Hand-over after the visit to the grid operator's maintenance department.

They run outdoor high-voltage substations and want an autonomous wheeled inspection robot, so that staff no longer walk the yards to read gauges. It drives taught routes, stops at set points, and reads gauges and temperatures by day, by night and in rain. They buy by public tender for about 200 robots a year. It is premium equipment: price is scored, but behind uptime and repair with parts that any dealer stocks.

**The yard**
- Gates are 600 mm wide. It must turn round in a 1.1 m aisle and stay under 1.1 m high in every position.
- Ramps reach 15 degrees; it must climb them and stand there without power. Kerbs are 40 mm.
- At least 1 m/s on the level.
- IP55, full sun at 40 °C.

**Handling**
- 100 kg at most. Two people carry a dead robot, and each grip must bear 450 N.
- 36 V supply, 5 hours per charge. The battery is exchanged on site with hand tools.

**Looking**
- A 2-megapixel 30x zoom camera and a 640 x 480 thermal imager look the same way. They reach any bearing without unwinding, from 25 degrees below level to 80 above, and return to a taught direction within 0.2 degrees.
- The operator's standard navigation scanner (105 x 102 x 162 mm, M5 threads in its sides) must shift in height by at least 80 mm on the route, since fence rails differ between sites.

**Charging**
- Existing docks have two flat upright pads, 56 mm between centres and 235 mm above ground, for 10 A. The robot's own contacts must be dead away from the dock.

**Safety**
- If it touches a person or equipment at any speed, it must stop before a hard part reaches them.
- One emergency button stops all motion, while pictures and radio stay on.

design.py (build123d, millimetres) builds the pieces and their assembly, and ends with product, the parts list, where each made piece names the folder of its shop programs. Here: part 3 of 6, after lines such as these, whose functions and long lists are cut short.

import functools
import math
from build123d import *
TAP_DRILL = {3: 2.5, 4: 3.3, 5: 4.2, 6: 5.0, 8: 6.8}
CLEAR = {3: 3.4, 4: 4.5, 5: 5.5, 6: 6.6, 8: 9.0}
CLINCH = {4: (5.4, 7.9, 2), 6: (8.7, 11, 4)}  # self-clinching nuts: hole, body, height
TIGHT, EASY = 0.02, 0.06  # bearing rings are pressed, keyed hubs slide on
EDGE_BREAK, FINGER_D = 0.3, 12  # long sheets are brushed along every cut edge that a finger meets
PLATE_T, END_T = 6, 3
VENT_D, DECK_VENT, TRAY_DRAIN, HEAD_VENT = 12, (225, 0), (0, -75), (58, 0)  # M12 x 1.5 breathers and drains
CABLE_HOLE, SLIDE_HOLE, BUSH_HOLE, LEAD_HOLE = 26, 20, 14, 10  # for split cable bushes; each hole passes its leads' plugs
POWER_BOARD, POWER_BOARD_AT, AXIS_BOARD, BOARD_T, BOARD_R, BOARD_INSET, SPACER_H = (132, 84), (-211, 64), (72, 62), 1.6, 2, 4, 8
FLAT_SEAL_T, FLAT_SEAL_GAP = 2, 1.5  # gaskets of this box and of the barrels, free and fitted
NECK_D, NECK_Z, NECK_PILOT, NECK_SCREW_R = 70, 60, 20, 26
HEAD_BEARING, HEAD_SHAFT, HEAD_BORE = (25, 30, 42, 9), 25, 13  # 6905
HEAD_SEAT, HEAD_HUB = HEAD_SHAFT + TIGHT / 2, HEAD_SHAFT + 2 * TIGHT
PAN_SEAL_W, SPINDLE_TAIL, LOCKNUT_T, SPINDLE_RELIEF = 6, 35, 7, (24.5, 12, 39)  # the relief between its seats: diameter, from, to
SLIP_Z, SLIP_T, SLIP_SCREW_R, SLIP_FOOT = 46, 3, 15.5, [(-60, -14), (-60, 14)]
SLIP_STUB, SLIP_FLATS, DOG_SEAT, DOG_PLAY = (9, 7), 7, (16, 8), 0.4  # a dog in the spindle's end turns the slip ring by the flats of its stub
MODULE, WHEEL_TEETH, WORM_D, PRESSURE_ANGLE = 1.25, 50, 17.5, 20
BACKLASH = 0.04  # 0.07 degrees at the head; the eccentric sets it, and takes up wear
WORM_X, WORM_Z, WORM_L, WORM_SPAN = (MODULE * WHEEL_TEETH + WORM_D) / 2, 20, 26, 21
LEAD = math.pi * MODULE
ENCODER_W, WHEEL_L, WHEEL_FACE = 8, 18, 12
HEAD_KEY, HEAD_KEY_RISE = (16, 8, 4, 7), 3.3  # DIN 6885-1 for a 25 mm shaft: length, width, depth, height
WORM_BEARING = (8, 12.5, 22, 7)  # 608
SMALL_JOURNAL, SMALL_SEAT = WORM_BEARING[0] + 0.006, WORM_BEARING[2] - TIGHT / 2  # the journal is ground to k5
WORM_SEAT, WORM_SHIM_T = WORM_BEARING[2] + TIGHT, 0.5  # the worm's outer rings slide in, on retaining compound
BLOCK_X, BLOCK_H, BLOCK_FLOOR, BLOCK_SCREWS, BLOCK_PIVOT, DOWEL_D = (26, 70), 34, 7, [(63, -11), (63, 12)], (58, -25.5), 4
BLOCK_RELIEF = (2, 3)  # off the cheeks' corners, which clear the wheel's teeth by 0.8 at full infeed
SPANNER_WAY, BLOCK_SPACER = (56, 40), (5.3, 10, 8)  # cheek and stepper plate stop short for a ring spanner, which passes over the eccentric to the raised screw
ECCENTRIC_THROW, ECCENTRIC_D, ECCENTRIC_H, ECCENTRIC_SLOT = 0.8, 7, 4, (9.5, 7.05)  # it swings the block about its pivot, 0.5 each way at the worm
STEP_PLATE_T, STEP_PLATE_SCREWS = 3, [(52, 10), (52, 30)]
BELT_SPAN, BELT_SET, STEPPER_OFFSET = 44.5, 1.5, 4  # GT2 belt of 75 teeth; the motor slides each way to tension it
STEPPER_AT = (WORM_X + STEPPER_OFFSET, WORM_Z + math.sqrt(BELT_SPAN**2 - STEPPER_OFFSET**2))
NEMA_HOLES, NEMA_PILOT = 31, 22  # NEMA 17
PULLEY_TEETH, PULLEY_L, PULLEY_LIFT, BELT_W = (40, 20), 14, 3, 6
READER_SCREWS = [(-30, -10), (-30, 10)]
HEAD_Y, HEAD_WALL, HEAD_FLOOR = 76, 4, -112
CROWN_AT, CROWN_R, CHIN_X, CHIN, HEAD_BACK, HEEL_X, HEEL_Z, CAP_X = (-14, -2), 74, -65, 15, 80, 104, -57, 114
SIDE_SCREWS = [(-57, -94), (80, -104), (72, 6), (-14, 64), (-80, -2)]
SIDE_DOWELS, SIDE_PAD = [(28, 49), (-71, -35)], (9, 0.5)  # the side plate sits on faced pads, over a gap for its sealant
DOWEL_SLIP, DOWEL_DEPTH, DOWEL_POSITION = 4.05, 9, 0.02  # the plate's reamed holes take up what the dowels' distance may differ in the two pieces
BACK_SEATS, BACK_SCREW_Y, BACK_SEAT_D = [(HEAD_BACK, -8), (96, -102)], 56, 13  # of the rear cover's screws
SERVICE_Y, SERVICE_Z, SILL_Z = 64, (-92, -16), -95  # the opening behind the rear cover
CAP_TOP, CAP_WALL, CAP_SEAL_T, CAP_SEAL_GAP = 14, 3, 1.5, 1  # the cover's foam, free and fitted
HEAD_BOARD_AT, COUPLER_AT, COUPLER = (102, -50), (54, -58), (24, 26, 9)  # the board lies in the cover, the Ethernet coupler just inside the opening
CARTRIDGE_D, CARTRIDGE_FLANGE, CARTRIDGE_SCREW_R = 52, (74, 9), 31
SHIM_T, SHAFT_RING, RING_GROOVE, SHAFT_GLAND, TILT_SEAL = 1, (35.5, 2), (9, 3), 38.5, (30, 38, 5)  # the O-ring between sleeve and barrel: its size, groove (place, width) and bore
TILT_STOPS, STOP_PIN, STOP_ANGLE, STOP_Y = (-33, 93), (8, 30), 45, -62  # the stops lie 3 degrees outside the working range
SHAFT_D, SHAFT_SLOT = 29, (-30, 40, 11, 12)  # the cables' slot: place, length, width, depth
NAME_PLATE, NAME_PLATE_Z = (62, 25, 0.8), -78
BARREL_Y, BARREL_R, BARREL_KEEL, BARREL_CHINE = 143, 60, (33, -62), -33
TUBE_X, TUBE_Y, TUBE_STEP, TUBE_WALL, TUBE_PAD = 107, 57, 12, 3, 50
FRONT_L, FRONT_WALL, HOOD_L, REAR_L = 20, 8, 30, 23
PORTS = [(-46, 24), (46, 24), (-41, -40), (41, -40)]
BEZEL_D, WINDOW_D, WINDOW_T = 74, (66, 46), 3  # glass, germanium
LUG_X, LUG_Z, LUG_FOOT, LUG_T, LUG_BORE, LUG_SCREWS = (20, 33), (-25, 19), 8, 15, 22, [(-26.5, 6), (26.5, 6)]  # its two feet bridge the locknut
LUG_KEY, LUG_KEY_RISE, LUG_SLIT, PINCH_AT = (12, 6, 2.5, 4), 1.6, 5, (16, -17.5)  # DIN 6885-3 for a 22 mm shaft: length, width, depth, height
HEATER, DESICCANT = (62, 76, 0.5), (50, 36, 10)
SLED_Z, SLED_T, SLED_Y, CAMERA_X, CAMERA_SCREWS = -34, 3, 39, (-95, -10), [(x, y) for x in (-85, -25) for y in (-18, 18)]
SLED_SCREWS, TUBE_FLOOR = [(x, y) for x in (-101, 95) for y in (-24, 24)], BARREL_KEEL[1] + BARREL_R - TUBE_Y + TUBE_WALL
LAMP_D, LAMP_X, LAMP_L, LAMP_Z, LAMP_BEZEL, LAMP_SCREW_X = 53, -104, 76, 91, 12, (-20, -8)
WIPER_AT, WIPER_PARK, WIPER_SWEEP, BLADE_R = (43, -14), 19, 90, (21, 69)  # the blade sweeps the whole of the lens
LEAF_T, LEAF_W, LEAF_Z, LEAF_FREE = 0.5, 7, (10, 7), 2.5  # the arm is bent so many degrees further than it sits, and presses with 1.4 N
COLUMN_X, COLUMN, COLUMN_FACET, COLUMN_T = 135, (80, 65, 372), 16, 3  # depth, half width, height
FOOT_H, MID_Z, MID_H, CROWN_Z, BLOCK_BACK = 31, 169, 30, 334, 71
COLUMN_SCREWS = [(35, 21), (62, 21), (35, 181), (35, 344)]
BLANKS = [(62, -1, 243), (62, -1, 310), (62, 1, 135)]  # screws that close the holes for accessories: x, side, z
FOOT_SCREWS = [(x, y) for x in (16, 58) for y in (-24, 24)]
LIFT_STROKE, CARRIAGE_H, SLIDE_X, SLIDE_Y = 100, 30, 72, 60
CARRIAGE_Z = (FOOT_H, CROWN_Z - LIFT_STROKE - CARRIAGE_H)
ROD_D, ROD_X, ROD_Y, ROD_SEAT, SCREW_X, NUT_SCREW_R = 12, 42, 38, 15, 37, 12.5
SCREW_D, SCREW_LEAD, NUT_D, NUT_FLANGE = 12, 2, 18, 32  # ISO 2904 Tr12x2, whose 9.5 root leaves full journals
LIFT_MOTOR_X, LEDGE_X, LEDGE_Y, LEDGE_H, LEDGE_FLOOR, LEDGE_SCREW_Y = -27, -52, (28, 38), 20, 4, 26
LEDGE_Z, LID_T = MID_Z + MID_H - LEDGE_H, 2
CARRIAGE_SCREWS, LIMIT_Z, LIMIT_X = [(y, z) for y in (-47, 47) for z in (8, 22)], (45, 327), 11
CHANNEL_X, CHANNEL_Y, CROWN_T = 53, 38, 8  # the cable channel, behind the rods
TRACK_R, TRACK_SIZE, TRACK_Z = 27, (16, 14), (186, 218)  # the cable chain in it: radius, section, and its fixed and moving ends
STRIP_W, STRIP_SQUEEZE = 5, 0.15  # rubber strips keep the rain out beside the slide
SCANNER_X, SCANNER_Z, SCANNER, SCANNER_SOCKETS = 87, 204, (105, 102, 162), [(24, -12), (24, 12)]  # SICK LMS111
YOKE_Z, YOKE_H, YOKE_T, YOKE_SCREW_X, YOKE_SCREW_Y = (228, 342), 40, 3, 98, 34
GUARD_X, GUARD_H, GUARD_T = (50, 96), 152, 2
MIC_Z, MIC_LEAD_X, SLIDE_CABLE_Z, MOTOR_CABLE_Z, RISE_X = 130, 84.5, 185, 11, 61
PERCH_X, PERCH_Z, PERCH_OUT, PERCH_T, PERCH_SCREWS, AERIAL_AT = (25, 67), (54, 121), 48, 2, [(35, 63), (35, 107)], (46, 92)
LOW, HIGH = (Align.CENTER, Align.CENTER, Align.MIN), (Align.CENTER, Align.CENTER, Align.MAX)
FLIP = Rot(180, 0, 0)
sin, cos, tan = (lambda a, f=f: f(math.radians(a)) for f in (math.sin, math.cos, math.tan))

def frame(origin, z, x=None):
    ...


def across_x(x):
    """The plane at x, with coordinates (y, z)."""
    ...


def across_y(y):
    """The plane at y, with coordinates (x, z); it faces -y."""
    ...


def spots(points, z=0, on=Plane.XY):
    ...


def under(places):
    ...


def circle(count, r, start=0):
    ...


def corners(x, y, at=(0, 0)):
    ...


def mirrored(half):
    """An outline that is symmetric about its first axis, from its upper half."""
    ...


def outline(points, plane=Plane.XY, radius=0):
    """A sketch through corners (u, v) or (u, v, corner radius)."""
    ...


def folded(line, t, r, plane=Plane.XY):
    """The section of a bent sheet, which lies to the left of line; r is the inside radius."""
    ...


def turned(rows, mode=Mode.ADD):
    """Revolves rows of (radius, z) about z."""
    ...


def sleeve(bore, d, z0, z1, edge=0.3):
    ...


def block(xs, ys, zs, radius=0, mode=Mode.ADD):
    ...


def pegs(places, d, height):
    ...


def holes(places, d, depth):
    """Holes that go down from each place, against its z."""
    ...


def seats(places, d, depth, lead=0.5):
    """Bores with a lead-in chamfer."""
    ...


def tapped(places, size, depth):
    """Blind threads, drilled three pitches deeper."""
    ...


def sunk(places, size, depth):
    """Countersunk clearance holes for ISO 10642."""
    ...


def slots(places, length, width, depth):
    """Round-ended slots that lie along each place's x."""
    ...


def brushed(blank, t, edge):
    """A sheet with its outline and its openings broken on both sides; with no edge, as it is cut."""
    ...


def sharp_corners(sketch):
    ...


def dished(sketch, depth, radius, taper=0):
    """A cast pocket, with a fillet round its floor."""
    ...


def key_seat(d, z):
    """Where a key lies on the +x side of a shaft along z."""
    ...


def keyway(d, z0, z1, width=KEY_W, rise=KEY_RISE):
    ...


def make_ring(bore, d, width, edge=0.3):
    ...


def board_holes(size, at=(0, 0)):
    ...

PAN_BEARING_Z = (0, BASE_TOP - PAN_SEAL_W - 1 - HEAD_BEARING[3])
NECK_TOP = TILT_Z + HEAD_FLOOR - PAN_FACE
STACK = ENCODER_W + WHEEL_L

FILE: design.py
def spindle_blank():
    r, bore, land, pilot = HEAD_SHAFT / 2, HEAD_BORE / 2, PAN_BEARING_Z[1] + HEAD_BEARING[3], NECK_PILOT / 2 - 0.02
    with BuildPart() as blank:
        turned([(bore, -SPINDLE_TAIL), (r - 1, -SPINDLE_TAIL), (r, 1 - SPINDLE_TAIL), (r, -1), (HEAD_SEAT / 2, 0), (HEAD_SEAT / 2, land),
                (14.5, land), (15, land + 1), (15, NECK_Z), (NECK_D / 2, NECK_Z), (NECK_D / 2, NECK_TOP), (pilot, NECK_TOP), (pilot, NECK_TOP + 4.5),
                (pilot - 0.5, NECK_TOP + 5), (bore, NECK_TOP + 5)])
    return blank.part


def make_spindle():
    waist, low, high = SPINDLE_RELIEF
    with BuildPart() as spindle:
        add(spindle_blank())
        turned([(waist / 2, low), (HEAD_SHAFT, low), (HEAD_SHAFT, high), (waist / 2, high)], Mode.SUBTRACT)
        holes([Pos(0, 0, -SPINDLE_TAIL) * FLIP], *DOG_SEAT)
        slots([key_seat(HEAD_SHAFT, -ENCODER_W - WHEEL_L / 2)], *HEAD_KEY[:3])
        sunk(under(spots(circle(4, NECK_SCREW_R, 45), NECK_Z)), 5, NECK_TOP - NECK_Z)
    return spindle.part


def make_pan_spacer():
    """Faced to the length between the base's shoulders, so that neither the press nor the locknut loads the balls."""
    return make_ring(HEAD_SHAFT + 0.1, HEAD_BEARING[1], PAN_BEARING_Z[1] - HEAD_BEARING[3])


def make_locknut():
    """KM5, M25 x 1.5."""
    with BuildPart() as nut:
        sleeve(HEAD_SHAFT, 38, 0, LOCKNUT_T, 0.5)
        with PolarLocations(19, 4):
            Box(4, 5, 2 * LOCKNUT_T, mode=Mode.SUBTRACT)
    return nut.part


def make_slip_bracket():
    """z down from the pan plate."""
    with BuildPart() as bracket:
        extrude(folded([(-68, 0), (-45, 0), (-45, SLIP_Z), (21, SLIP_Z)], SLIP_T, SLIP_T, across_y(22)), 44)
        holes(spots(SLIP_FOOT, SLIP_T), CLEAR[4], SLIP_T)
        holes([Pos(0, 0, SLIP_Z + SLIP_T)], DOG_SEAT[0] + 3, SLIP_T)
        holes(spots(circle(3, SLIP_SCREW_R, 180), SLIP_Z + SLIP_T), 3, SLIP_T)
    return bracket.part


def make_slip_ring():
    with BuildPart() as stator:
        turned([(0, 0), (20, 0), (20, 2.5), (11, 2.5), (11, 34, 1), (0, 34)])
        holes([FLIP], HEAD_BORE, 26)
        holes(spots(circle(3, SLIP_SCREW_R, 180), 2.5), CLEAR[3], 2.5)
    return stator.part


def slip_stub(plane, play=0):
    with BuildSketch(plane) as stub:
        Circle((SLIP_STUB[0] + play) / 2)
        Rectangle(2 * SLIP_STUB[0], SLIP_FLATS + play, mode=Mode.INTERSECT)
    return stub.sketch


def make_slip_rotor():
    with BuildPart() as rotor:
        sleeve(0, HEAD_BORE - 0.1, 0, 25)
        extrude(slip_stub(Plane.XY), -SLIP_STUB[1])
    return rotor.part


def make_slip_dog():
    """Bonded in the spindle; it slips over the rotor's flats with play, so the slip ring needs no exact alignment and draws straight out. z down from the pan plate."""
    top, end = SPINDLE_TAIL - DOG_SEAT[1], SLIP_Z + SLIP_T - 1
    floor = end - SLIP_STUB[1]
    with BuildPart() as dog:
        sleeve(0, DOG_SEAT[0] - 0.2, top, end, 0.5)
        turned([(0, top), (HEAD_BORE / 2 - 0.5, top), (HEAD_BORE / 2 - 0.5, floor - 3), (SLIP_FLATS / 2, floor), (0, floor)], Mode.SUBTRACT)
        extrude(slip_stub(Plane.XY.offset(top), DOG_PLAY), end - top, mode=Mode.SUBTRACT)
        turned([(0, end - 1), (SLIP_FLATS / 2, end - 1), (SLIP_STUB[0] / 2 + 1, end), (0, end)], Mode.SUBTRACT)
    return dog.part


# ======================================================================== worm unit

def tooth_gap(h):
    """What a hob of the worm's shape leaves open at h above the worm's axis; the gap lies beside the tooth on +x."""
    pitch, tip = MODULE * WHEEL_TEETH / 2, math.sqrt((WORM_D / 2 + 1.25 * MODULE) ** 2 - h ** 2)

    def flank(side, u):
        """Where the worm's flank, at u from its axis, touches the wheel."""
        r = math.hypot(u, h)
        along = side * (LEAD / 4 + BACKLASH / 2 - (r - WORM_D / 2) * tan(PRESSURE_ANGLE)) + MODULE / 2 * math.atan2(h, u)
        slope = -side * tan(PRESSURE_ANGLE) * u / r - MODULE / 2 * h / r ** 2
        touch = (WORM_D / 2 - u) / slope
        return Vector(WORM_X - u, touch).rotate(Axis.Z, math.degrees((along - touch + LEAD / 2) / pitch))

    outer = WORM_D / 2 - 1.5 * MODULE if abs(h) < WHEEL_FACE / 4 else WORM_D / 2 - 1.4 * MODULE
    left, right = ([flank(side, u) for u in (tip, (tip + outer) / 2, outer)] for side in (-1, 1))
    with BuildSketch(Plane.XY.offset(WHEEL_L - WHEEL_FACE / 2 + h)) as gap:
        with BuildLine():
            ThreePointArc(*left)
            Polyline(left[2], left[2] * 1.05, right[2] * 1.05, right[2])
            ThreePointArc(*right[::-1])
            Line(right[0], left[0])
        make_face()
    return gap.sketch


def make_worm_wheel():
    """A stock wheel, throated: its right-handed teeth wrap the worm and bear along a line."""
    bore, rim, back = HEAD_HUB / 2, MODULE * (WHEEL_TEETH + 3) / 2, WHEEL_L - WHEEL_FACE
    with BuildPart() as gap:
        loft([tooth_gap(k * (WHEEL_FACE + 0.2) / 6) for k in range(-3, 4)])
    with BuildPart() as wheel:
        turned([(bore + 0.5, 0), (19, 0), (19, back), (rim, back), (rim, WHEEL_L), (bore + 0.5, WHEEL_L), (bore, WHEEL_L - 0.5), (bore, 0.5)])
        with Locations((0, 0, WHEEL_L - WHEEL_FACE / 2)):
            Torus(WORM_X, WORM_D / 2 - MODULE, mode=Mode.SUBTRACT)
        with PolarLocations(0, WHEEL_TEETH):
            add(gap.part, mode=Mode.SUBTRACT)
        keyway(HEAD_SHAFT, 0, WHEEL_L, HEAD_KEY[1], HEAD_KEY_RISE)
    return wheel.part


WORM_END = WORM_SPAN + WORM_BEARING[3] + STEP_PLATE_T + PULLEY_LIFT + PULLEY_L
WORM_GROOVE = LEAD / 2 - 2.5 * MODULE * tan(PRESSURE_ANGLE)  # its width at the root


def worm_blank(stock=0):
    r, tip, tail = SMALL_JOURNAL / 2 + stock, WORM_D / 2 + MODULE, -WORM_SPAN - WORM_BEARING[3]
    with BuildPart() as blank:
        turned([(0, tail), (r - 0.5, tail), (r, tail + 0.5), (r, -WORM_SPAN), (6, -WORM_SPAN), (6, -WORM_L / 2), (tip - 2.5, -WORM_L / 2), (tip, 2 - WORM_L / 2), (tip, WORM_L / 2 - 2),
                (tip - 2.5, WORM_L / 2), (6, WORM_L / 2), (6, WORM_SPAN), (r, WORM_SPAN), (r, WORM_END - 0.5), (r - 0.5, WORM_END), (0, WORM_END)])
    return blank.part


def make_worm():
    """One right-handed start; at z = 0 its groove lies on +x."""
    root, depth = WORM_D / 2 - 1.25 * MODULE, 2.25 * MODULE + 0.3
    wide = WORM_GROOVE / 2 + depth * tan(PRESSURE_ANGLE)
    section = outline([(root, -WORM_GROOVE / 2), (root + depth, -wide), (root + depth, wide), (root, WORM_GROOVE / 2)], Plane.XZ)
    with BuildPart() as groove:
        sweep(section, Edge.make_helix(LEAD, LEAD, root), is_frenet=True)
    with BuildPart() as worm:
        add(worm_blank())
        for k in range(-4, 4):
            add(Pos(0, 0, k * LEAD) * groove.part, mode=Mode.SUBTRACT)
    return worm.part


def make_worm_block():
    outer, shoulder = WORM_SPAN + WORM_BEARING[3], 2 + WORM_SHIM_T
    with BuildPart() as cradle:
        block(BLOCK_X, (-outer - shoulder, outer), (0, BLOCK_H))
        gap = mirrored([(BLOCK_X[1], WORM_SPAN), (BLOCK_X[0] + BLOCK_RELIEF[0], WORM_SPAN), (BLOCK_X[0], WORM_SPAN + BLOCK_RELIEF[1])])
        extrude(outline(gap, Plane.XY.offset(BLOCK_FLOOR)), BLOCK_H, mode=Mode.SUBTRACT)
        block((SPANNER_WAY[0], BLOCK_X[1]), (0, outer), (BLOCK_FLOOR, BLOCK_H), mode=Mode.SUBTRACT)
        mouth = frame((WORM_X, outer, WORM_Z), (0, 1, 0))
        seats([mouth], WORM_SEAT, 2 * outer + WORM_SHIM_T)
        holes([mouth], 18, 2 * outer + shoulder)
        holes([frame((x, outer, z), (0, 1, 0)) for x, z in STEP_PLATE_SCREWS], 4, WORM_BEARING[3])
        holes(spots([BLOCK_PIVOT], BLOCK_H), DOWEL_D, BLOCK_H)
        holes(spots(BLOCK_SCREWS[:1], BLOCK_FLOOR), CLEAR[5], BLOCK_FLOOR)
        slots([Pos(*BLOCK_SCREWS[1], BLOCK_FLOOR) * Rot(0, 0, 90)], *ECCENTRIC_SLOT, BLOCK_FLOOR)
    return cradle.part


def make_eccentric():
    """Its screw lies on z."""
    with BuildPart() as spacer:
        with BuildSketch(), Locations((0, ECCENTRIC_THROW)):
            RegularPolygon(5.5, 6, major_radius=False)
        extrude(amount=ECCENTRIC_H)
        pegs([Pos(0, ECCENTRIC_THROW) * FLIP], ECCENTRIC_D, 2.5)
        Hole(2.55)
    return spacer.part

def make_stepper_plate():
    """Lies flat, with the unit's (x, z) as its (x, y); it also holds the worm's outer bearing in."""
    (way, neck), near, far, top = SPANNER_WAY, STEPPER_AT[0] - 21, STEPPER_AT[0] + 22, STEPPER_AT[1] + 23
    with BuildPart() as plate:
        extrude(outline([(near, 4), (way + 1, 4), (way + 1, neck - 9), (far, neck), (far, top), (near, top)], radius=3), STEP_PLATE_T)
        holes(spots([(WORM_X, WORM_Z)], STEP_PLATE_T), 18, STEP_PLATE_T)
        for points, d in (([STEPPER_AT], NEMA_PILOT + 0.5), (corners(NEMA_HOLES / 2, NEMA_HOLES / 2, STEPPER_AT), CLEAR[3])):
            slots([p * Rot(0, 0, 90) for p in spots(points, STEP_PLATE_T)], d + 2 * BELT_SET, d, STEP_PLATE_T)
        holes(spots(STEP_PLATE_SCREWS, STEP_PLATE_T), CLEAR[4], STEP_PLATE_T)
    return plate.part


def make_stepper():
    with BuildPart() as motor:
        extrude(outline(mirrored([(21, 17), (17, 21), (-17, 21), (-21, 17)])), -48)
        block((-18, 18), (-18, 18), (-62, -48), 5)  # encoder
        pegs([Pos()], NEMA_PILOT, 2)
        holes([Pos(0, 0, 2)], 5.1, 42)
        holes(spots(corners(NEMA_HOLES / 2, NEMA_HOLES / 2)), 3, 4.5)
    return motor.part


def make_stepper_rotor():
    return make_ring(0, 5, 40 + STEP_PLATE_T + PULLEY_LIFT + PULLEY_L)


def make_encoder_ring():
    with BuildPart() as ring:
        turned([(HEAD_HUB / 2, 0), (14.8, 0), (14.8, 1), (22, 1), (22, ENCODER_W), (HEAD_HUB / 2, ENCODER_W)])
    return ring.part


def make_encoder_reader():
    with BuildPart() as reader:
        block((-37, -22.5), (-15, 15), (0, ENCODER_W), 2)
        holes(spots(READER_SCREWS, ENCODER_W), CLEAR[3], ENCODER_W)
    return reader.part


# ======================================================================== tilt housing

SIDE_Y = HEAD_Y - PLATE_T
CARTRIDGE_SCREWS = circle(4, CARTRIDGE_SCREW_R, 45)
HEAD_BOARD = frame((HEAD_BOARD_AT[0], 0, HEAD_BOARD_AT[1]), (-1, 0, 0), (0, 1, 0))
BACK_SCREWS = [frame((x, s * BACK_SCREW_Y, z), (1, 0, 0)) for x, z in BACK_SEATS for s in (-1, 1)]
LUG_Y = BARREL_Y - TUBE_PAD
SHAFT_STEP = LUG_Y + LUG_FOOT
SHAFT_END = SHAFT_STEP + LUG_T
WHEEL_KEY_Y, LUG_KEY_Y = SIDE_Y - ENCODER_W - WHEEL_L / 2, SHAFT_STEP + LUG_T / 2
STOP_SEAT = Rot(0, 0, 180 - STOP_ANGLE) * key_seat(SHAFT_D, STOP_Y)
STOP_LUGS = [across_y(-SIDE_Y).location * Rot(0, 0, STOP_ANGLE - stop) * Pos(35, s * (STOP_PIN[0] / 2 + 5)) for stop, s in zip(TILT_STOPS, (1, -1))]


def head_section(plane, inset=0):
    """The housing as seen from the side: a round crown, a flat chin, and a heel under the rear cover."""
    def crown(angle):
        return CROWN_AT[0] + CROWN_R * cos(angle), CROWN_AT[1] + CROWN_R * sin(angle)

    nape, crease = crown(50), crown(360 - math.degrees(math.acos((CHIN_X - CROWN_AT[0]) / CROWN_R)))
    with BuildSketch(plane) as section:
        with BuildLine():
            ThreePointArc(nape, crown(135), crease)
            Polyline(crease, (CHIN_X, HEAD_FLOOR + CHIN), (CHIN_X + CHIN, HEAD_FLOOR), (HEEL_X, HEAD_FLOOR), (HEAD_BACK, HEEL_Z),
                     (HEAD_BACK, nape[1] - (HEAD_BACK - nape[0]) / tan(50)), nape)
        make_face()
        if inset:
            offset(amount=-inset)
    return section.sketch


def service_core():
    """The opening through which belt, worm, eccentric and plugs are reached with the head assembled, and the seats of the cover's lower screws."""
    with BuildPart() as core:
        extrude(outline([(s * SERVICE_Y, z) for s in (-1, 1) for z in SERVICE_Z[::s]], across_x(CAP_X), 6), HEAD_BACK - 9 - CAP_X)
        pegs(BACK_SCREWS[2:], BACK_SEAT_D, CAP_X - BACK_SEATS[1][0])
        block((CAP_X, CAP_X + 40), (-SERVICE_Y - 2, SERVICE_Y + 2), (HEAD_FLOOR, 0))
    return core.part


def head_casting(stock=0):
    with BuildSketch() as room:
        add(head_section(Plane.XY, HEAD_WALL))
        with Locations(*SIDE_SCREWS, *SIDE_DOWELS):
            Circle(5.5, mode=Mode.SUBTRACT)
        add(outline([(HEAD_BACK - 7, HEEL_Z + 4), (HEAD_BACK, HEEL_Z + 4), (HEAD_BACK, SIDE_SCREWS[2][1]), (HEAD_BACK - 7, SIDE_SCREWS[2][1])]), mode=Mode.SUBTRACT)  # pad for the rear cover
        add(outline([(HEAD_BACK, HEAD_FLOOR), (HEEL_X, HEAD_FLOOR), (HEEL_X, SILL_Z), (HEAD_BACK, SILL_Z)]), mode=Mode.SUBTRACT)  # sill for its lower screws
        with Locations((HEAD_BACK, 12)):
            Rectangle(14, 12, mode=Mode.SUBTRACT)
        fillet(sharp_corners(room), 1.5)
    with BuildPart() as housing:
        extrude(head_section(across_y(HEAD_Y)), 2 * HEAD_Y)
        add(dished(across_y(HEAD_Y) * room.sketch, HEAD_Y + SIDE_Y, 1), mode=Mode.SUBTRACT)
        extrude(head_section(across_y(HEAD_Y), HEAD_WALL / 2), PLATE_T + SIDE_PAD[1], mode=Mode.SUBTRACT)
        pegs(under(spots(SIDE_SCREWS, on=across_y(SIDE_Y - SIDE_PAD[1]))), SIDE_PAD[0], SIDE_PAD[1] + stock)
        for place in STOP_LUGS:  # lugs for the stop pin
            extrude(outline(corners(7, 5), Plane(place), 1.5), -SIDE_Y - STOP_Y - 6)
        if stock:  # on the seats of the cartridge and the spindle
            pegs([across_y(-HEAD_Y).location], CARTRIDGE_FLANGE[0], stock)
            block((-NECK_D / 2, NECK_D / 2), (-HEAD_Y, HEAD_Y), (HEAD_FLOOR - stock, HEAD_FLOOR))
        block((-30, 30), (-SIDE_Y, 30), (HEAD_FLOOR + 1, HEAD_FLOOR + 9))  # pad for the spindle
        holes([across_y(-HEAD_Y - stock).location], CARTRIDGE_D - 3, PLATE_T + stock)
        add(service_core(), mode=Mode.SUBTRACT)
    return housing.part


def make_tilt_housing():
    floor = Pos(0, 0, HEAD_FLOOR) * FLIP
    with BuildPart() as housing:
        add(head_casting())
        seats([floor], NECK_PILOT, 9)
        seats([across_y(-HEAD_Y).location], CARTRIDGE_D, PLATE_T)
        holes([floor * p for p in spots(circle(4, NECK_SCREW_R, 45))], 5, 9)
        holes(spots(CARTRIDGE_SCREWS, on=across_y(-HEAD_Y)), 4, PLATE_T)
        tapped(under(spots(SIDE_SCREWS, on=across_y(SIDE_Y))), 4, 10)
        holes(under(spots(SIDE_DOWELS, on=across_y(SIDE_Y))), DOWEL_D, DOWEL_DEPTH)
        holes(BACK_SCREWS[:2], 4, 7)
        tapped(BACK_SCREWS[2:], 4, 9)
        holes(under(spots([HEAD_VENT], HEAD_FLOOR)), VENT_D, HEAD_WALL)
    return housing.part


TILT_UNIT = frame((0, SIDE_Y, 0), (0, -1, 0), (0, 0, -1))


def make_side_plate():
    """Closes the housing's right side on a bead of sealant, and carries the tilt drive; two dowels keep its bearing in line."""
    with BuildPart() as plate:
        extrude(head_section(across_y(HEAD_Y), HEAD_WALL / 2 + 0.5), PLATE_T)
        seats([across_y(HEAD_Y).location * FLIP], CARTRIDGE_D, PLATE_T)
        holes([TILT_UNIT * p for p in spots(CARTRIDGE_SCREWS)], 4, PLATE_T)
        holes([TILT_UNIT * p for p in spots(BLOCK_SCREWS)], 5, PLATE_T)
        holes([TILT_UNIT * Pos(BLOCK_PIVOT)], DOWEL_D, PLATE_T)
        holes(spots(SIDE_DOWELS, on=across_y(SIDE_Y)), DOWEL_SLIP, PLATE_T)
        holes([TILT_UNIT * p for p in spots(READER_SCREWS)], 3, PLATE_T)
        holes(spots(SIDE_SCREWS, on=across_y(SIDE_Y)), CLEAR[4], PLATE_T)
    return plate.part


def cover_rim(out):
    """The housing's back as seen from the side, from the top down, or a line behind it."""
    return [(HEAD_BACK + out, CAP_TOP), (HEAD_BACK + out, HEEL_Z), (HEEL_X + out, HEAD_FLOOR)]


def make_rear_cover():
    """The head's inspection cover, which carries the tilt board; its four screw bosses set the squeeze of its foam."""
    top, wall, y = CAP_TOP, CAP_WALL, HEAD_Y
    outer = [(CAP_X, HEAD_FLOOR, 6), (CAP_X, top, 12), *cover_rim(CAP_SEAL_GAP)]
    inner = [(HEAD_BACK - 5, HEAD_FLOOR + wall), (CAP_X - wall, HEAD_FLOOR + wall, 6 - wall), (CAP_X - wall, top - wall, 12 - wall), (HEAD_BACK - 5, top - wall)]
    feet = [HEAD_BOARD * p for p in spots(board_holes(AXIS_BOARD))]
    with BuildPart() as cover:
        extrude(outline(outer, across_y(y)), 2 * y)
        extrude(outline(inner, across_y(y - wall)), 2 * (y - wall), mode=Mode.SUBTRACT)
        for seat in BACK_SCREWS:
            pegs([seat], 12, CAP_X - seat.position.X - 1)
        holes(under([seat * Pos(0, 0, 5) for seat in BACK_SCREWS]), 8, CAP_X - HEAD_BACK)
        holes(under(BACK_SCREWS), 4.6, 5)
        pegs(under(feet), 7, CAP_X - HEAD_BOARD_AT[0] - 1)
        holes(feet, 2.3, 9.5)
    return cover.part


def make_cover_seal():
    with BuildPart() as seal:
        extrude(outline(cover_rim(CAP_SEAL_GAP - CAP_SEAL_T) + cover_rim(CAP_SEAL_GAP)[::-1], across_y(HEAD_Y)), 2 * HEAD_Y)
        block((0, CAP_X), (CAP_WALL - HEAD_Y, HEAD_Y - CAP_WALL), (HEAD_FLOOR + CAP_WALL, CAP_TOP - CAP_WALL), mode=Mode.SUBTRACT)
    return seal.part


def make_coupler():
    """Joins the slip ring's two Ethernet leads to the cameras'; it has two latching sockets at each end."""
    width, length, height = COUPLER
    with BuildPart() as coupler:
        extrude(outline(corners(width / 2, length / 2), radius=1), height)
        with Locations(*spots(corners(width / 4, length / 2), height / 2)):
            Box(7, 6, 4, mode=Mode.SUBTRACT)
    return coupler.part


def make_name_plate():
    with BuildPart() as plate:
        extrude(outline(corners(NAME_PLATE[0] / 2, NAME_PLATE[1] / 2), radius=1.5), NAME_PLATE[2])
    return plate.part


def make_cartridge():
    """Holds a tilt bearing and its seal; z outward from the housing's inner face."""
    seat, spigot, (flange, t), width = (HEAD_BEARING[2] - TIGHT) / 2, CARTRIDGE_D / 2 - 0.03, CARTRIDGE_FLANGE, HEAD_BEARING[3]
    end = PLATE_T + t
    with BuildPart() as cartridge:
        turned([(seat + 0.5, 0), (spigot - 0.5, 0), (spigot, 0.5), (spigot, PLATE_T), (flange / 2, PLATE_T), (flange / 2, end - 1), (flange / 2 - 1, end),
                (TILT_SEAL[1] / 2 + 0.5, end), (TILT_SEAL[1] / 2, end - 0.5), (TILT_SEAL[1] / 2, width), (seat, width), (seat, 0.5)])
        sunk(spots(CARTRIDGE_SCREWS, end), 4, t)
    return cartridge.part


def make_tilt_shaft():
    """z is the head's y. A locknut on each side, tightened before the barrel goes on, draws sleeve and inner ring against a shoulder; on the right the encoder ring and the wheel as well."""
    r, land, bore, shoulder, seat = HEAD_SEAT / 2, (HEAD_SHAFT - TIGHT) / 2, HEAD_BORE / 2 + 0.5, SIDE_Y - STACK, SIDE_Y + HEAD_BEARING[3]
    end = (LUG_BORE - TIGHT) / 2
    tip = [(r, seat - 1), (land, seat), (land, SHAFT_STEP - 0.8), (land - 0.8, SHAFT_STEP), (end, SHAFT_STEP), (end, SHAFT_END - 0.5), (end - 0.5, SHAFT_END), (bore, SHAFT_END)]
    with BuildPart() as shaft:
        turned([*[(u, -z) for u, z in tip[::-1]], (r, SHIM_T - SIDE_Y), (SHAFT_D / 2, SHIM_T - SIDE_Y), (SHAFT_D / 2, shoulder), (r, shoulder), *tip])
        slots([key_seat(HEAD_SHAFT, WHEEL_KEY_Y)], *HEAD_KEY[:3])
        slots([key_seat(LUG_BORE, s * LUG_KEY_Y) for s in (-1, 1)], *LUG_KEY[:3])
        slots([Rot(0, 0, 180) * key_seat(SHAFT_D, SHAFT_SLOT[0])], *SHAFT_SLOT[1:])
        holes([STOP_SEAT], STOP_PIN[0], SHAFT_D / 2)
    return shaft.part


def seal_sleeve_blank():
    bore, land, collar, length = HEAD_HUB / 2, TILT_SEAL[0] / 2, SHAFT_GLAND / 2 - 0.05, LUG_Y - SIDE_Y - HEAD_BEARING[3]
    step = length - (TUBE_Y - TUBE_PAD) - 0.5
    with BuildPart() as blank:
        turned([(bore, 0), (land - 0.5, 0), (land, 1), (land, step), (collar, step), (collar, length - 0.5), (collar - 0.5, length), (bore, length)])
    return blank.part


def make_seal_sleeve():
    """The lip seal runs on its neck, and its collar carries the barrel's O-ring; z outward from the bearing."""
    floor, (start, width) = SHAFT_RING[0] / 2, RING_GROOVE
    with BuildPart() as ring:
        add(seal_sleeve_blank())
        turned([(floor, start), (SHAFT_GLAND, start), (SHAFT_GLAND, start + width), (floor, start + width)], Mode.SUBTRACT)
    return ring.part


# ======================================================================== barrels

FRONT_X, REAR_X = -TUBE_X - FLAT_SEAL_GAP, TUBE_X + FLAT_SEAL_GAP
FACE_X = FRONT_X - FRONT_L
WIPER = frame((FACE_X, *WIPER_AT), (-1, 0, 0), (0, -sin(WIPER_PARK), cos(WIPER_PARK)))


def barrel_section(plane, inset=0):
    """A round top on upright sides and a bevelled keel."""
    with BuildSketch(plane) as section:
        with BuildLine():
            ThreePointArc((BARREL_R, 0), (0, BARREL_R), (-BARREL_R, 0))
            FilletPolyline((-BARREL_R, 0), (-BARREL_R, BARREL_CHINE), (-BARREL_KEEL[0], BARREL_KEEL[1]), BARREL_KEEL, (BARREL_R, BARREL_CHINE), (BARREL_R, 0), radius=7)
        make_face()
        if inset:
            offset(amount=-inset)
    return section.sketch


def tube_section():
    """The extrusion: the sunshield stands proud of the sides; pads take the shaft lug and the cap screws, grooves the camera sled."""
    step = BARREL_R - TUBE_Y
    with BuildSketch() as room:
        add(barrel_section(Plane.XY, step + TUBE_WALL))
        for s in (-1, 1):
            pad = [(60, -55, 0), (35, -55, 0), (35, -27, 1), (TUBE_PAD, -27, 2), (TUBE_PAD, 20, 0.5), (41, 20, 3), (41, 45, 0), (60, 45, 0)]
            add(outline([(s * u, v, r) for u, v, r in pad]), mode=Mode.SUBTRACT)
        with Locations((0, SLED_Z + SLED_T)):
            Rectangle(2 * SLED_Y + 0.6, SLED_T + 0.5, align=(Align.CENTER, Align.MAX))
    with BuildSketch() as section:
        add(barrel_section(Plane.XY))
        with Locations((0, TUBE_STEP)):
            Rectangle(200, 100, align=(Align.CENTER, Align.MAX), mode=Mode.SUBTRACT)
        add(barrel_section(Plane.XY, step))
        add(room.sketch, mode=Mode.SUBTRACT)
    return section.sketch


def lug_place(side):
    """On the inner pad of the barrel on that side; z into the barrel."""
    return frame((0, -side * TUBE_PAD, 0), (0, side, 0), (1, 0, 0))


def lug_screws(side):
    return [frame((x, -side * TUBE_Y, z), (0, -side, 0)) for x, z in LUG_SCREWS]


def barrel_tube(side):
    with BuildPart() as tube:
        extrude(across_x(-TUBE_X) * tube_section(), 2 * TUBE_X, dir=(1, 0, 0))
        seats([lug_place(side) * Pos(0, 0, TUBE_PAD - TUBE_Y) * FLIP], SHAFT_GLAND, TUBE_Y - TUBE_PAD, 1)
        holes([lug_place(side) * Pos(0, 0, TUBE_PAD - TUBE_Y)], CARTRIDGE_FLANGE[0] + 2, BARREL_R - TUBE_Y)  # clears the cartridge
        sunk(lug_screws(side), 5, TUBE_Y - TUBE_PAD)
        tapped(spots(PORTS, on=across_x(TUBE_X)) + under(spots(PORTS, on=across_x(-TUBE_X))), 4, 12)
    return tube.part


def make_camera_tube():
    with BuildPart() as tube:
        add(barrel_tube(1))
        holes([Pos(x, 0, BARREL_R) for x in LAMP_SCREW_X], 4, 8)
        holes([Pos(LAMP_X + LAMP_L - 20, 0, BARREL_R)], 6.5, 8)
    return tube.part


def make_thermal_tube():
    return barrel_tube(-1)


def pinch_place(side):
    return frame((PINCH_AT[0], -side * PINCH_AT[1], LUG_FOOT + LUG_T / 2), (1, 0, 0))


def shaft_lug(side):
    """A slit clamp, keyed on the tilt shaft's end; a straight key reaches its screw through the barrel's rear mouth. The keyway looks forward."""
    (inner, half), (low, high), top = LUG_X, (-side * z for z in LUG_Z), LUG_FOOT + LUG_T
    with BuildPart() as lug:
        block((-half, half), (low, high), (0, top), 3)
        block((-inner, inner), (low, high), (0, LUG_FOOT), mode=Mode.SUBTRACT)
        seats([Pos(0, 0, LUG_FOOT) * FLIP], LUG_BORE, LUG_T, 0.3)
        block((-LUG_BORE / 2 - LUG_KEY_RISE, 0), (-LUG_KEY[1] / 2, LUG_KEY[1] / 2), (0, top), mode=Mode.SUBTRACT)
        block((-LUG_SLIT / 2, LUG_SLIT / 2), (0, low), (0, top), mode=Mode.SUBTRACT)
        holes([pinch_place(side) * FLIP], 11, half)
        holes([pinch_place(side)], CLEAR[6], PINCH_AT[0])
        tapped([pinch_place(side) * Pos(0, 0, -PINCH_AT[0] - LUG_SLIT / 2)], 6, 14)
        tapped(under(spots([(x, -side * z) for x, z in LUG_SCREWS])), 5, 11)
    return lug.part


def make_thermal_lug():
    return shaft_lug(-1)


def make_camera_lug():
    return shaft_lug(1)


def cap_room(plane):
    """The hollow of a cap, between the bosses of its screws."""
    with BuildSketch(plane) as room:
        add(barrel_section(Plane.XY, 6))
        for y, z in PORTS:
            out = 1 + 3 / math.hypot(y, z)
            SlotCenterPoint((y * out, z * out), (y, z), 10, mode=Mode.SUBTRACT)
        fillet(sharp_corners(room), 1.5)
    return room.sketch


def front_cap_casting():
    """The hood runs from the chine up to its peak."""
    with BuildPart() as cap:
        extrude(barrel_section(across_x(FRONT_X)), -FRONT_L - HOOD_L)
        add(dished(barrel_section(across_x(FACE_X - HOOD_L), TUBE_WALL), HOOD_L, 1), mode=Mode.SUBTRACT)
        brow = [(FACE_X, -70), (FACE_X, BARREL_CHINE - 4), (FACE_X - HOOD_L, BARREL_R), (FACE_X - HOOD_L, 70), (FACE_X - 50, 70), (FACE_X - 50, -70)]
        extrude(outline(brow, across_y(70)), 140, mode=Mode.SUBTRACT)
        add(dished(cap_room(across_x(FRONT_X)), FRONT_WALL - FRONT_L, 1), mode=Mode.SUBTRACT)
        holes([across_x(FRONT_X).location], BEZEL_D + 0.6, FRONT_L)
    return cap.part


def make_thermal_cap():
    with BuildPart() as cap:
        add(front_cap_casting())
        holes(spots(PORTS, on=across_x(FRONT_X)), CLEAR[4], FRONT_L)
        holes(under(spots(PORTS, on=across_x(FACE_X))), 7.5, 4.5)
    return cap.part


def make_camera_cap():
    with BuildPart() as cap:
        add(make_thermal_cap())
        holes([WIPER], 8, FRONT_WALL)  # M8 x 1.25 for the wiper drive
    return cap.part


def rear_cap_casting():
    with BuildPart() as cap:
        extrude(barrel_section(across_x(REAR_X)), REAR_L)
        fillet(cap.faces().sort_by(Axis.X)[-1].edges(), 5)
        add(dished(cap_room(across_x(REAR_X)), REAR_L - 4, 1), mode=Mode.SUBTRACT)
    return cap.part


def make_rear_cap():
    with BuildPart() as cap:
        add(rear_cap_casting())
        holes(spots(PORTS, on=across_x(REAR_X + REAR_L)), CLEAR[4], REAR_L)
        holes(spots(PORTS, on=across_x(REAR_X + REAR_L)), 7.5, 7.5)
    return cap.part


def make_cap_gasket():
    with BuildPart() as gasket:
        extrude(barrel_section(Plane.XY, 2), FLAT_SEAL_T)
        extrude(cap_room(Plane.XY), FLAT_SEAL_T, mode=Mode.SUBTRACT)
        holes(spots(PORTS, FLAT_SEAL_T), CLEAR[4], FLAT_SEAL_T)
    return gasket.part


def bezel(window):
    """z forward from the cap's face; it goes in from behind."""
    r, glass = BEZEL_D / 2, window / 2 + 0.1
    with BuildPart() as ring:
        turned([(glass, 0), (r - 0.5, 0), (r, -0.5), (r, -FRONT_WALL), (r + 1.5, -FRONT_WALL), (r + 1.5, -FRONT_WALL - 2), (glass - 3, -FRONT_WALL - 2), (glass - 3, -WINDOW_T), (glass, -WINDOW_T)])
    return ring.part


def make_camera_bezel():
    return bezel(WINDOW_D[0])


def make_thermal_bezel():
    return bezel(WINDOW_D[1])


def make_sled():
    """Two screws just inside each mouth of the tube bear on its floor, and jack both ends tight in the grooves."""
    with BuildPart() as sled:
        extrude(outline(corners(TUBE_X, SLED_Y), radius=2), SLED_T)
        holes(spots(CAMERA_SCREWS, SLED_T), CLEAR[3], SLED_T)
        holes(spots(SLED_SCREWS, SLED_T), 3, SLED_T)
    return sled.part


def make_desiccant():
    with BuildPart() as pack:
        extrude(outline(corners(DESICCANT[0] / 2, DESICCANT[1] / 2), radius=4), DESICCANT[2])
    return pack.part


def make_camera(lens):
    """A block camera that looks along -x, standing on the sled."""
    foot, nose, (front, back) = SLED_Z + SLED_T, FACE_X + FRONT_WALL + 4, CAMERA_X
    with BuildPart() as camera:
        extrude(outline(corners(25, -foot), across_x(front), 4), back - front)
        pegs([across_x(nose).location], lens, front - nose)
        holes([across_x(nose).location * FLIP], lens - 10, 3)
        block((back, back + 8), (-10, 10), (-8, 8))  # socket
        holes(under(spots(CAMERA_SCREWS, foot)), 3, 6)
    return camera.part


def make_lamp():
    """On a saddle that sits on the barrel."""
    with BuildPart() as lamp:
        block((LAMP_X + 10, LAMP_SCREW_X[1] + 7), (-11, 11), (BARREL_R - 3, BARREL_R + 5), 4)
        holes([across_x(0).location], 2 * BARREL_R, TUBE_X)
        revolve(outline([(LAMP_X, LAMP_Z + 21), (LAMP_X, LAMP_Z + LAMP_D / 2, 1.5), (LAMP_X + LAMP_L, LAMP_Z + LAMP_D / 2, 8), (LAMP_X + LAMP_L, LAMP_Z),
                         (LAMP_X + 5, LAMP_Z), (LAMP_X + 5, LAMP_Z + 21)], Plane.XZ), Axis((0, 0, LAMP_Z), (1, 0, 0)))
        revolve(outline(corners(0.5, 0.6, (LAMP_X + LAMP_BEZEL, LAMP_Z + LAMP_D / 2)), Plane.XZ), Axis((0, 0, LAMP_Z), (1, 0, 0)), mode=Mode.SUBTRACT)  # seam of its bezel
        holes([Pos(x, 0, BARREL_R + 5) for x in LAMP_SCREW_X], CLEAR[4], 8)
    return lamp.part


def make_lamp_face():
    with BuildPart() as face:
        Cylinder(21, 3, align=LOW)
        holes(spots(circle(3, 11, 10), 3), 13, 3)
    return face.part


WIPER_MOTOR_L, BLADE_MIDDLE, STUD_FLAT = 42, sum(BLADE_R) / 2, 1.1


def make_wiper_motor():
    """z forward from the cap's face."""
    tail = -FRONT_WALL - WIPER_MOTOR_L
    with BuildPart() as motor:
        turned([(2.55, 0), (4, 0), (4, -FRONT_WALL), (6.5, -FRONT_WALL), (6.5, tail), (0, tail), (0, -15), (2.55, -15)])
    return motor.part


def make_wiper_shaft():
    """It ends in an M3 stud with a flat."""
    with BuildPart() as shaft:
        sleeve(0, 5, -15, LEAF_Z[0], 0.2)
        pegs([Pos(0, 0, LEAF_Z[0])], 3, 3.5)
        block((STUD_FLAT, 2), (-2, 2), (LEAF_Z[0], LEAF_Z[0] + 4), mode=Mode.SUBTRACT)
    return shaft.part


def make_wiper_arm():
    """A leaf spring, which bears on the middle of the blade."""
    root, tip = LEAF_Z
    with BuildPart() as arm:
        extrude(folded([(-5, root), (9, root), (BLADE_MIDDLE - 6, tip), (BLADE_MIDDLE + 5, tip)], LEAF_T, 4 * LEAF_T, across_y(LEAF_W / 2)), LEAF_W)
        with BuildSketch(Plane.XY.offset(root)):
            Circle(1.55)
            with Locations((STUD_FLAT + 1.05, 0)):
                Rectangle(2, 4, mode=Mode.SUBTRACT)
        extrude(amount=LEAF_T, mode=Mode.SUBTRACT)
        holes([Pos(BLADE_MIDDLE, 0, tip + LEAF_T)], CLEAR[3], LEAF_T)
    return arm.part


def make_wiper_spine():
    with BuildPart() as spine:
        block(BLADE_R, (-1.5, 1.5), (3, 5), 0.5)
        pegs([Pos(BLADE_MIDDLE, 0, 3)], 6, LEAF_Z[1] - 3)
        holes([Pos(BLADE_MIDDLE, 0, LEAF_Z[1])], 3, LEAF_Z[1] - 3)
    return spine.part


def make_wiper_blade():
    """Its lip stands 0.3 beyond the glass, and bends over."""
    with BuildPart() as blade:
        extrude(outline([(-1.5, 3), (-1.5, 2), (-0.3, -0.3), (0.3, -0.3), (1.5, 2), (1.5, 3)], across_x(BLADE_R[0])), BLADE_R[1] - BLADE_R[0])
    return blade.part


# ======================================================================== scanner lift

RODS = [(ROD_X, -ROD_Y), (ROD_X, ROD_Y)]
NUT_SCREWS = [(SCREW_X + x, y) for x, y in circle(2, NUT_SCREW_R, 90)]
LIFT_MOTOR_SCREWS = corners(NEMA_HOLES / 2, NEMA_HOLES / 2, (LIFT_MOTOR_X, 0))
LEDGE_SCREWS = [(LIFT_MOTOR_X, -LEDGE_SCREW_Y), (LIFT_MOTOR_X, LEDGE_SCREW_Y)]
LEDGE = [(0, LEDGE_Y[1]), (LEDGE_X, LEDGE_Y[0], 4)]
SLIDE_BACK = SLIDE_X + PLATE_T
TRACK_ENDS = [frame((x, s * TRACK_R, z), (s, 0, 0), (0, 0, 1)) for x, s, z in zip((CHANNEL_X, SLIDE_X), (1, -1), TRACK_Z)]
TRACK_SCREW, TRACK_OUT = Pos(-8, 0), (SLIDE_X - CHANNEL_X) / 2
BLANK_SCREWS = [frame((x, s * COLUMN[1], z), (0, s, 0)) for x, s, z in BLANKS]
LEDGE_SLANT = (LEDGE_Y[1] - LEDGE_Y[0]) / -LEDGE_X
BELT_PEEP = frame((-10, 10 * LEDGE_SLANT - LEDGE_Y[1], LEDGE_Z + LEDGE_H / 2), (-LEDGE_SLANT, -1, 0))  # a plugged hole, to feel the belt's tension


def column_sides(points, y):
    return [frame((x, s * y, z), (0, s, 0), (1, 0, 0)) for s in (-1, 1) for x, z in points]


def make_column(edge=EDGE_BREAK):
    depth, half, height = COLUMN
    with BuildPart() as column:
        extrude(folded(mirrored([(depth, half), (COLUMN_FACET, half), (0, half - COLUMN_FACET)]), COLUMN_T, COLUMN_T + 1), height)
        block((0, COLUMN_T), (-LEDGE_Y[1] - 0.5, LEDGE_Y[1] + 0.5), (LEDGE_Z - 0.5, LEDGE_Z + LEDGE_H + 2.5), mode=Mode.SUBTRACT)
        holes(column_sides(COLUMN_SCREWS, half), CLEAR[5], COLUMN_T)
        holes(column_sides(PERCH_SCREWS, half), CLINCH[4][0], COLUMN_T)
        holes(BLANK_SCREWS, 5, COLUMN_T)
        holes(spots([(0, z) for z in LIMIT_Z], on=across_x(COLUMN_T)), CLEAR[4], COLUMN_T)
        holes(spots([(0, MOTOR_CABLE_Z)], on=across_x(COLUMN_T)), BUSH_HOLE, COLUMN_T)
    return brushed(column.part, COLUMN_T, edge)


def lift_block(z0, z1, ledge=(), notch=CHANNEL_Y):
    """Fills the column, with a notch for the cables at the back."""
    half, front = COLUMN[1] - COLUMN_T, COLUMN_T
    way = [(CHANNEL_X, notch, 6), (BLOCK_BACK, notch)] if notch else []
    nose = [(front + 6, half - COLUMN_FACET + 6), (front + 6, LEDGE_Y[1], 5.5), *ledge] if ledge else [(front, half - COLUMN_FACET)]
    with BuildPart() as body:
        extrude(outline(mirrored([*way, (BLOCK_BACK, half, 2), (front + COLUMN_FACET, half), *nose]), Plane.XY.offset(z0)), z1 - z0)
        tapped(column_sides([p for p in COLUMN_SCREWS if z0 < p[1] < z1], half), 5, 11)
    return body.part


def make_lift_foot():
    with BuildPart() as foot:
        add(lift_block(0, FOOT_H, notch=CABLE_HOLE / 2))
        seats(spots(RODS, FOOT_H), ROD_D - TIGHT, ROD_SEAT)
        seats([Pos(SCREW_X, 0, FOOT_H)], SMALL_SEAT, WORM_BEARING[3])
        holes([Pos(LIMIT_X + 2, 0, FOOT_H)], 10, FOOT_H)
        holes([Pos(SCREW_X, 0, FOOT_H)], 17, WORM_BEARING[3] + 2)
        holes([Pos(SCREW_X, 0, FOOT_H)], 13, FOOT_H)  # drains the bearing, and lets an anvil back its inner ring while the screw is pressed in
        tapped(under(spots(FOOT_SCREWS)), 6, 14)
        block((0, BLOCK_BACK), (-7.5, 7.5), (0, 19), mode=Mode.SUBTRACT)  # way for the motor lead
        block((GUARD_X[0] - 1, BLOCK_BACK), (-COLUMN[1], COLUMN[1]), (0, GUARD_T), mode=Mode.SUBTRACT)
    return foot.part


def make_lift_guard():
    """A box behind the slide, which keeps fingers from under it and carries the microphone; the foot's rear screws clamp its flange."""
    (toe, face), half, t = GUARD_X, COLUMN[1], GUARD_T
    with BuildPart() as guard:
        extrude(folded([(toe, 0), (face, 0), (face, GUARD_H), (SLIDE_BACK + 1, GUARD_H)], t, t, across_y(SLIDE_Y)), 2 * SLIDE_Y)
        extrude(folded(mirrored([(COLUMN[0] + 0.5, half), (face, half)])[::-1], t, t, Plane.XY.offset(3 * t)), GUARD_H - 6 * t)
        block((toe - 10, RISE_X + CABLE_HOLE / 2 - 1), (-14, 14), (0, t), 4, Mode.SUBTRACT)
        holes(spots(FOOT_SCREWS[2:], t), CLEAR[6], t)
        holes([Pos(MIC_LEAD_X, 0, t)], LEAD_HOLE, t)
        holes(spots([(0, MIC_Z)], on=across_x(face)), 12.3, t)
    return guard.part


def make_lift_gearcase():
    top, floor = MID_Z + MID_H, LEDGE_Z + LEDGE_FLOOR
    with BuildPart() as case:
        add(lift_block(MID_Z, top, LEDGE))
        block((LEDGE_X, COLUMN_T), (-COLUMN[1], COLUMN[1]), (MID_Z, LEDGE_Z), mode=Mode.SUBTRACT)
        block((LIFT_MOTOR_X - 20, BLOCK_BACK + 10), (-20, 20), (floor, top), 6, Mode.SUBTRACT)  # belt pocket
        seats(under(spots(RODS, MID_Z)), ROD_D, MID_H)
        holes([Pos(LIMIT_X, 28, top)], 6, MID_H)  # lead of the upper limit switch
        seats([Pos(SCREW_X, 0, MID_Z) * FLIP], SMALL_SEAT, WORM_BEARING[3])
        holes([Pos(SCREW_X, 0, top)], 17, MID_H)
        holes([Pos(LIFT_MOTOR_X, 0, floor)], 31, LEDGE_FLOOR)  # the motor slides 0.5 each way to tension the belt
        holes(spots(LIFT_MOTOR_SCREWS, floor), 4, LEDGE_FLOOR)
        tapped(spots(LEDGE_SCREWS, top), 3, 8)
        tapped([TRACK_ENDS[0] * TRACK_SCREW], 3, 8)
        holes([BELT_PEEP], 3, 8)
        holes([BELT_PEEP], TAP_DRILL[3], 19)
    return case.part


def make_belt_lid():
    with BuildPart() as lid:
        extrude(outline(mirrored([(COLUMN_T, LEDGE_Y[1]), *LEDGE])), LID_T)
        holes(spots(LEDGE_SCREWS, LID_T), CLEAR[3], LID_T)
    return lid.part


def make_lift_crown():
    with BuildPart() as crown:
        add(lift_block(CROWN_Z, COLUMN[2], notch=0))
        seats(under(spots(RODS, CROWN_Z)), ROD_D, ROD_SEAT)
        block((10, BLOCK_BACK - 6), (-26, 26), (CROWN_Z, COLUMN[2] - CROWN_T), 9, Mode.SUBTRACT)
        block((CHANNEL_X, BLOCK_BACK + 10), (-CHANNEL_Y, CHANNEL_Y), (CROWN_Z, COLUMN[2] - CROWN_T), 6, Mode.SUBTRACT)
    return crown.part

def make_carriage():
    with BuildPart() as carriage:
        extrude(outline(mirrored([(CHANNEL_X, CHANNEL_Y, 6), (SLIDE_X, CHANNEL_Y), (SLIDE_X, 57), (21, 57, 10)])), CARRIAGE_H)
        seats(spots(RODS, CARRIAGE_H), 16, CARRIAGE_H)
        holes([Pos(SCREW_X, 0, CARRIAGE_H)], NUT_D + 0.1, CARRIAGE_H)
        tapped(spots(NUT_SCREWS, CARRIAGE_H), 3, 8)
        tapped(spots(CARRIAGE_SCREWS, on=across_x(SLIDE_X)), 5, 12)
    return carriage.part


SLIDE_SCREWS = [(y, foot + z) for foot in CARRIAGE_Z for y, z in CARRIAGE_SCREWS]
YOKE_SCREWS = [(s * YOKE_SCREW_Y, z + 8) for z in YOKE_Z for s in (-1, 1)]


def make_slide(edge=EDGE_BREAK):
    back = across_x(SLIDE_BACK)
    with BuildPart() as slide:
        extrude(outline([(-SLIDE_Y, 4), (SLIDE_Y, 4), (SLIDE_Y, COLUMN[2]), (-SLIDE_Y, COLUMN[2])], back, 2), -PLATE_T)
        sunk(spots(SLIDE_SCREWS, on=back), 5, PLATE_T)
        holes(spots(YOKE_SCREWS, on=back), 5, PLATE_T)
        holes([TRACK_ENDS[1] * TRACK_SCREW], 3, PLATE_T)
        holes(spots([(0, SLIDE_CABLE_Z)], on=back), SLIDE_HOLE, PLATE_T)
    return brushed(slide.part, PLATE_T, edge)


def make_chain_end():
    """The cable chain's end link: the leads pass along x, and are tied to its tongue."""
    (wide, high), middle = TRACK_SIZE, (0, TRACK_OUT)
    with BuildPart() as link:
        extrude(outline(corners(high / 2, wide / 2, middle), across_x(0), 1), 10)
        block((-14, 10), (-high / 2, high / 2), (0, 2), 1)
        extrude(outline(corners(5, 5, middle), across_x(0)), 10, mode=Mode.SUBTRACT)
        sunk([TRACK_SCREW * Pos(0, 0, 2)], 3, 2)
    return link.part


def make_rain_strip(length, gap):
    """It lies along x, and closes a gap above z = 0."""
    with BuildPart() as strip:
        block((0, length), (-STRIP_W / 2, STRIP_W / 2), (0, gap * (1 + STRIP_SQUEEZE)))
    return strip.part


def make_lead_screw():
    """Bought with its ends turned."""
    with BuildPart() as screw:
        sleeve(0, SMALL_JOURNAL, FOOT_H - WORM_BEARING[3], MID_Z + MID_H - 1)
        sleeve(0, SCREW_D, FOOT_H, MID_Z)
    return screw.part


def make_lead_nut():
    bore = SCREW_D / 2 + 0.05
    with BuildPart() as nut:
        turned([(bore, -18), (NUT_D / 2, -18), (NUT_D / 2, 0), (NUT_FLANGE / 2, 0), (NUT_FLANGE / 2, 4), (bore, 4)])
        holes(spots(circle(2, NUT_SCREW_R, 90), 4), CLEAR[3], 4)
    return nut.part


def make_lift_motor():
    with BuildPart() as motor:
        block((-21, 21), (-21, 21), (-10, 0), 3)
        pegs([Pos(0, 0, -38)], 40, 28)  # planetary gearhead
        block((-21, 21), (-21, 21), (-52, -38), 3)
        block((-20, 20), (-20, 20), (-103, -52), 5)
        block((-21, 21), (-21, 21), (-118, -103), 3)
        block((-16, 20), (-17, 17), (-147, -118), 4)  # encoder
        pegs([Pos()], 30, 2)
        holes([Pos(0, 0, 2)], 8.1, 32)
        holes(spots(corners(NEMA_HOLES / 2, NEMA_HOLES / 2)), 3, 8)
    return motor.part


def make_limit_switch():
    with BuildPart() as switch:
        block((-13, 13), (-6, 6), (0, 16), 2)
        holes([FLIP], 4, 8)
    return switch.part


def make_scanner_yoke():
    y, reach = SCANNER[1] / 2 + YOKE_T, YOKE_SCREW_X + 9
    with BuildPart() as yoke:
        extrude(folded(mirrored([(reach, y), (SLIDE_BACK, y)]), YOKE_T, 4, Plane.XY.offset(-YOKE_H / 2)), YOKE_H)
        holes(spots([(-YOKE_SCREW_Y, 8), (YOKE_SCREW_Y, 8)], on=across_x(SLIDE_BACK + YOKE_T)), CLEAR[5], YOKE_T)
        holes(column_sides([(YOKE_SCREW_X, 0)], y), CLEAR[5], YOKE_T)
    return yoke.part


def scanner_body(z0, z1, inset=0, back=0):
    length, width = SCANNER[0] - inset, SCANNER[1] / 2 - inset
    with BuildPart() as body:
        extrude(outline(mirrored([(back, width, 2), (length, width, width - 1)]), Plane.XY.offset(z0)), z1 - z0)
    return body.part


def scanner_visor():
    with BuildPart() as visor:
        extrude(outline([(20, 64, 18), (130, 64), (130, 154), (20, 154, 18)], across_y(60)), 120)
        add(scanner_body(0, SCANNER[2]), mode=Mode.INTERSECT)
    return visor.part
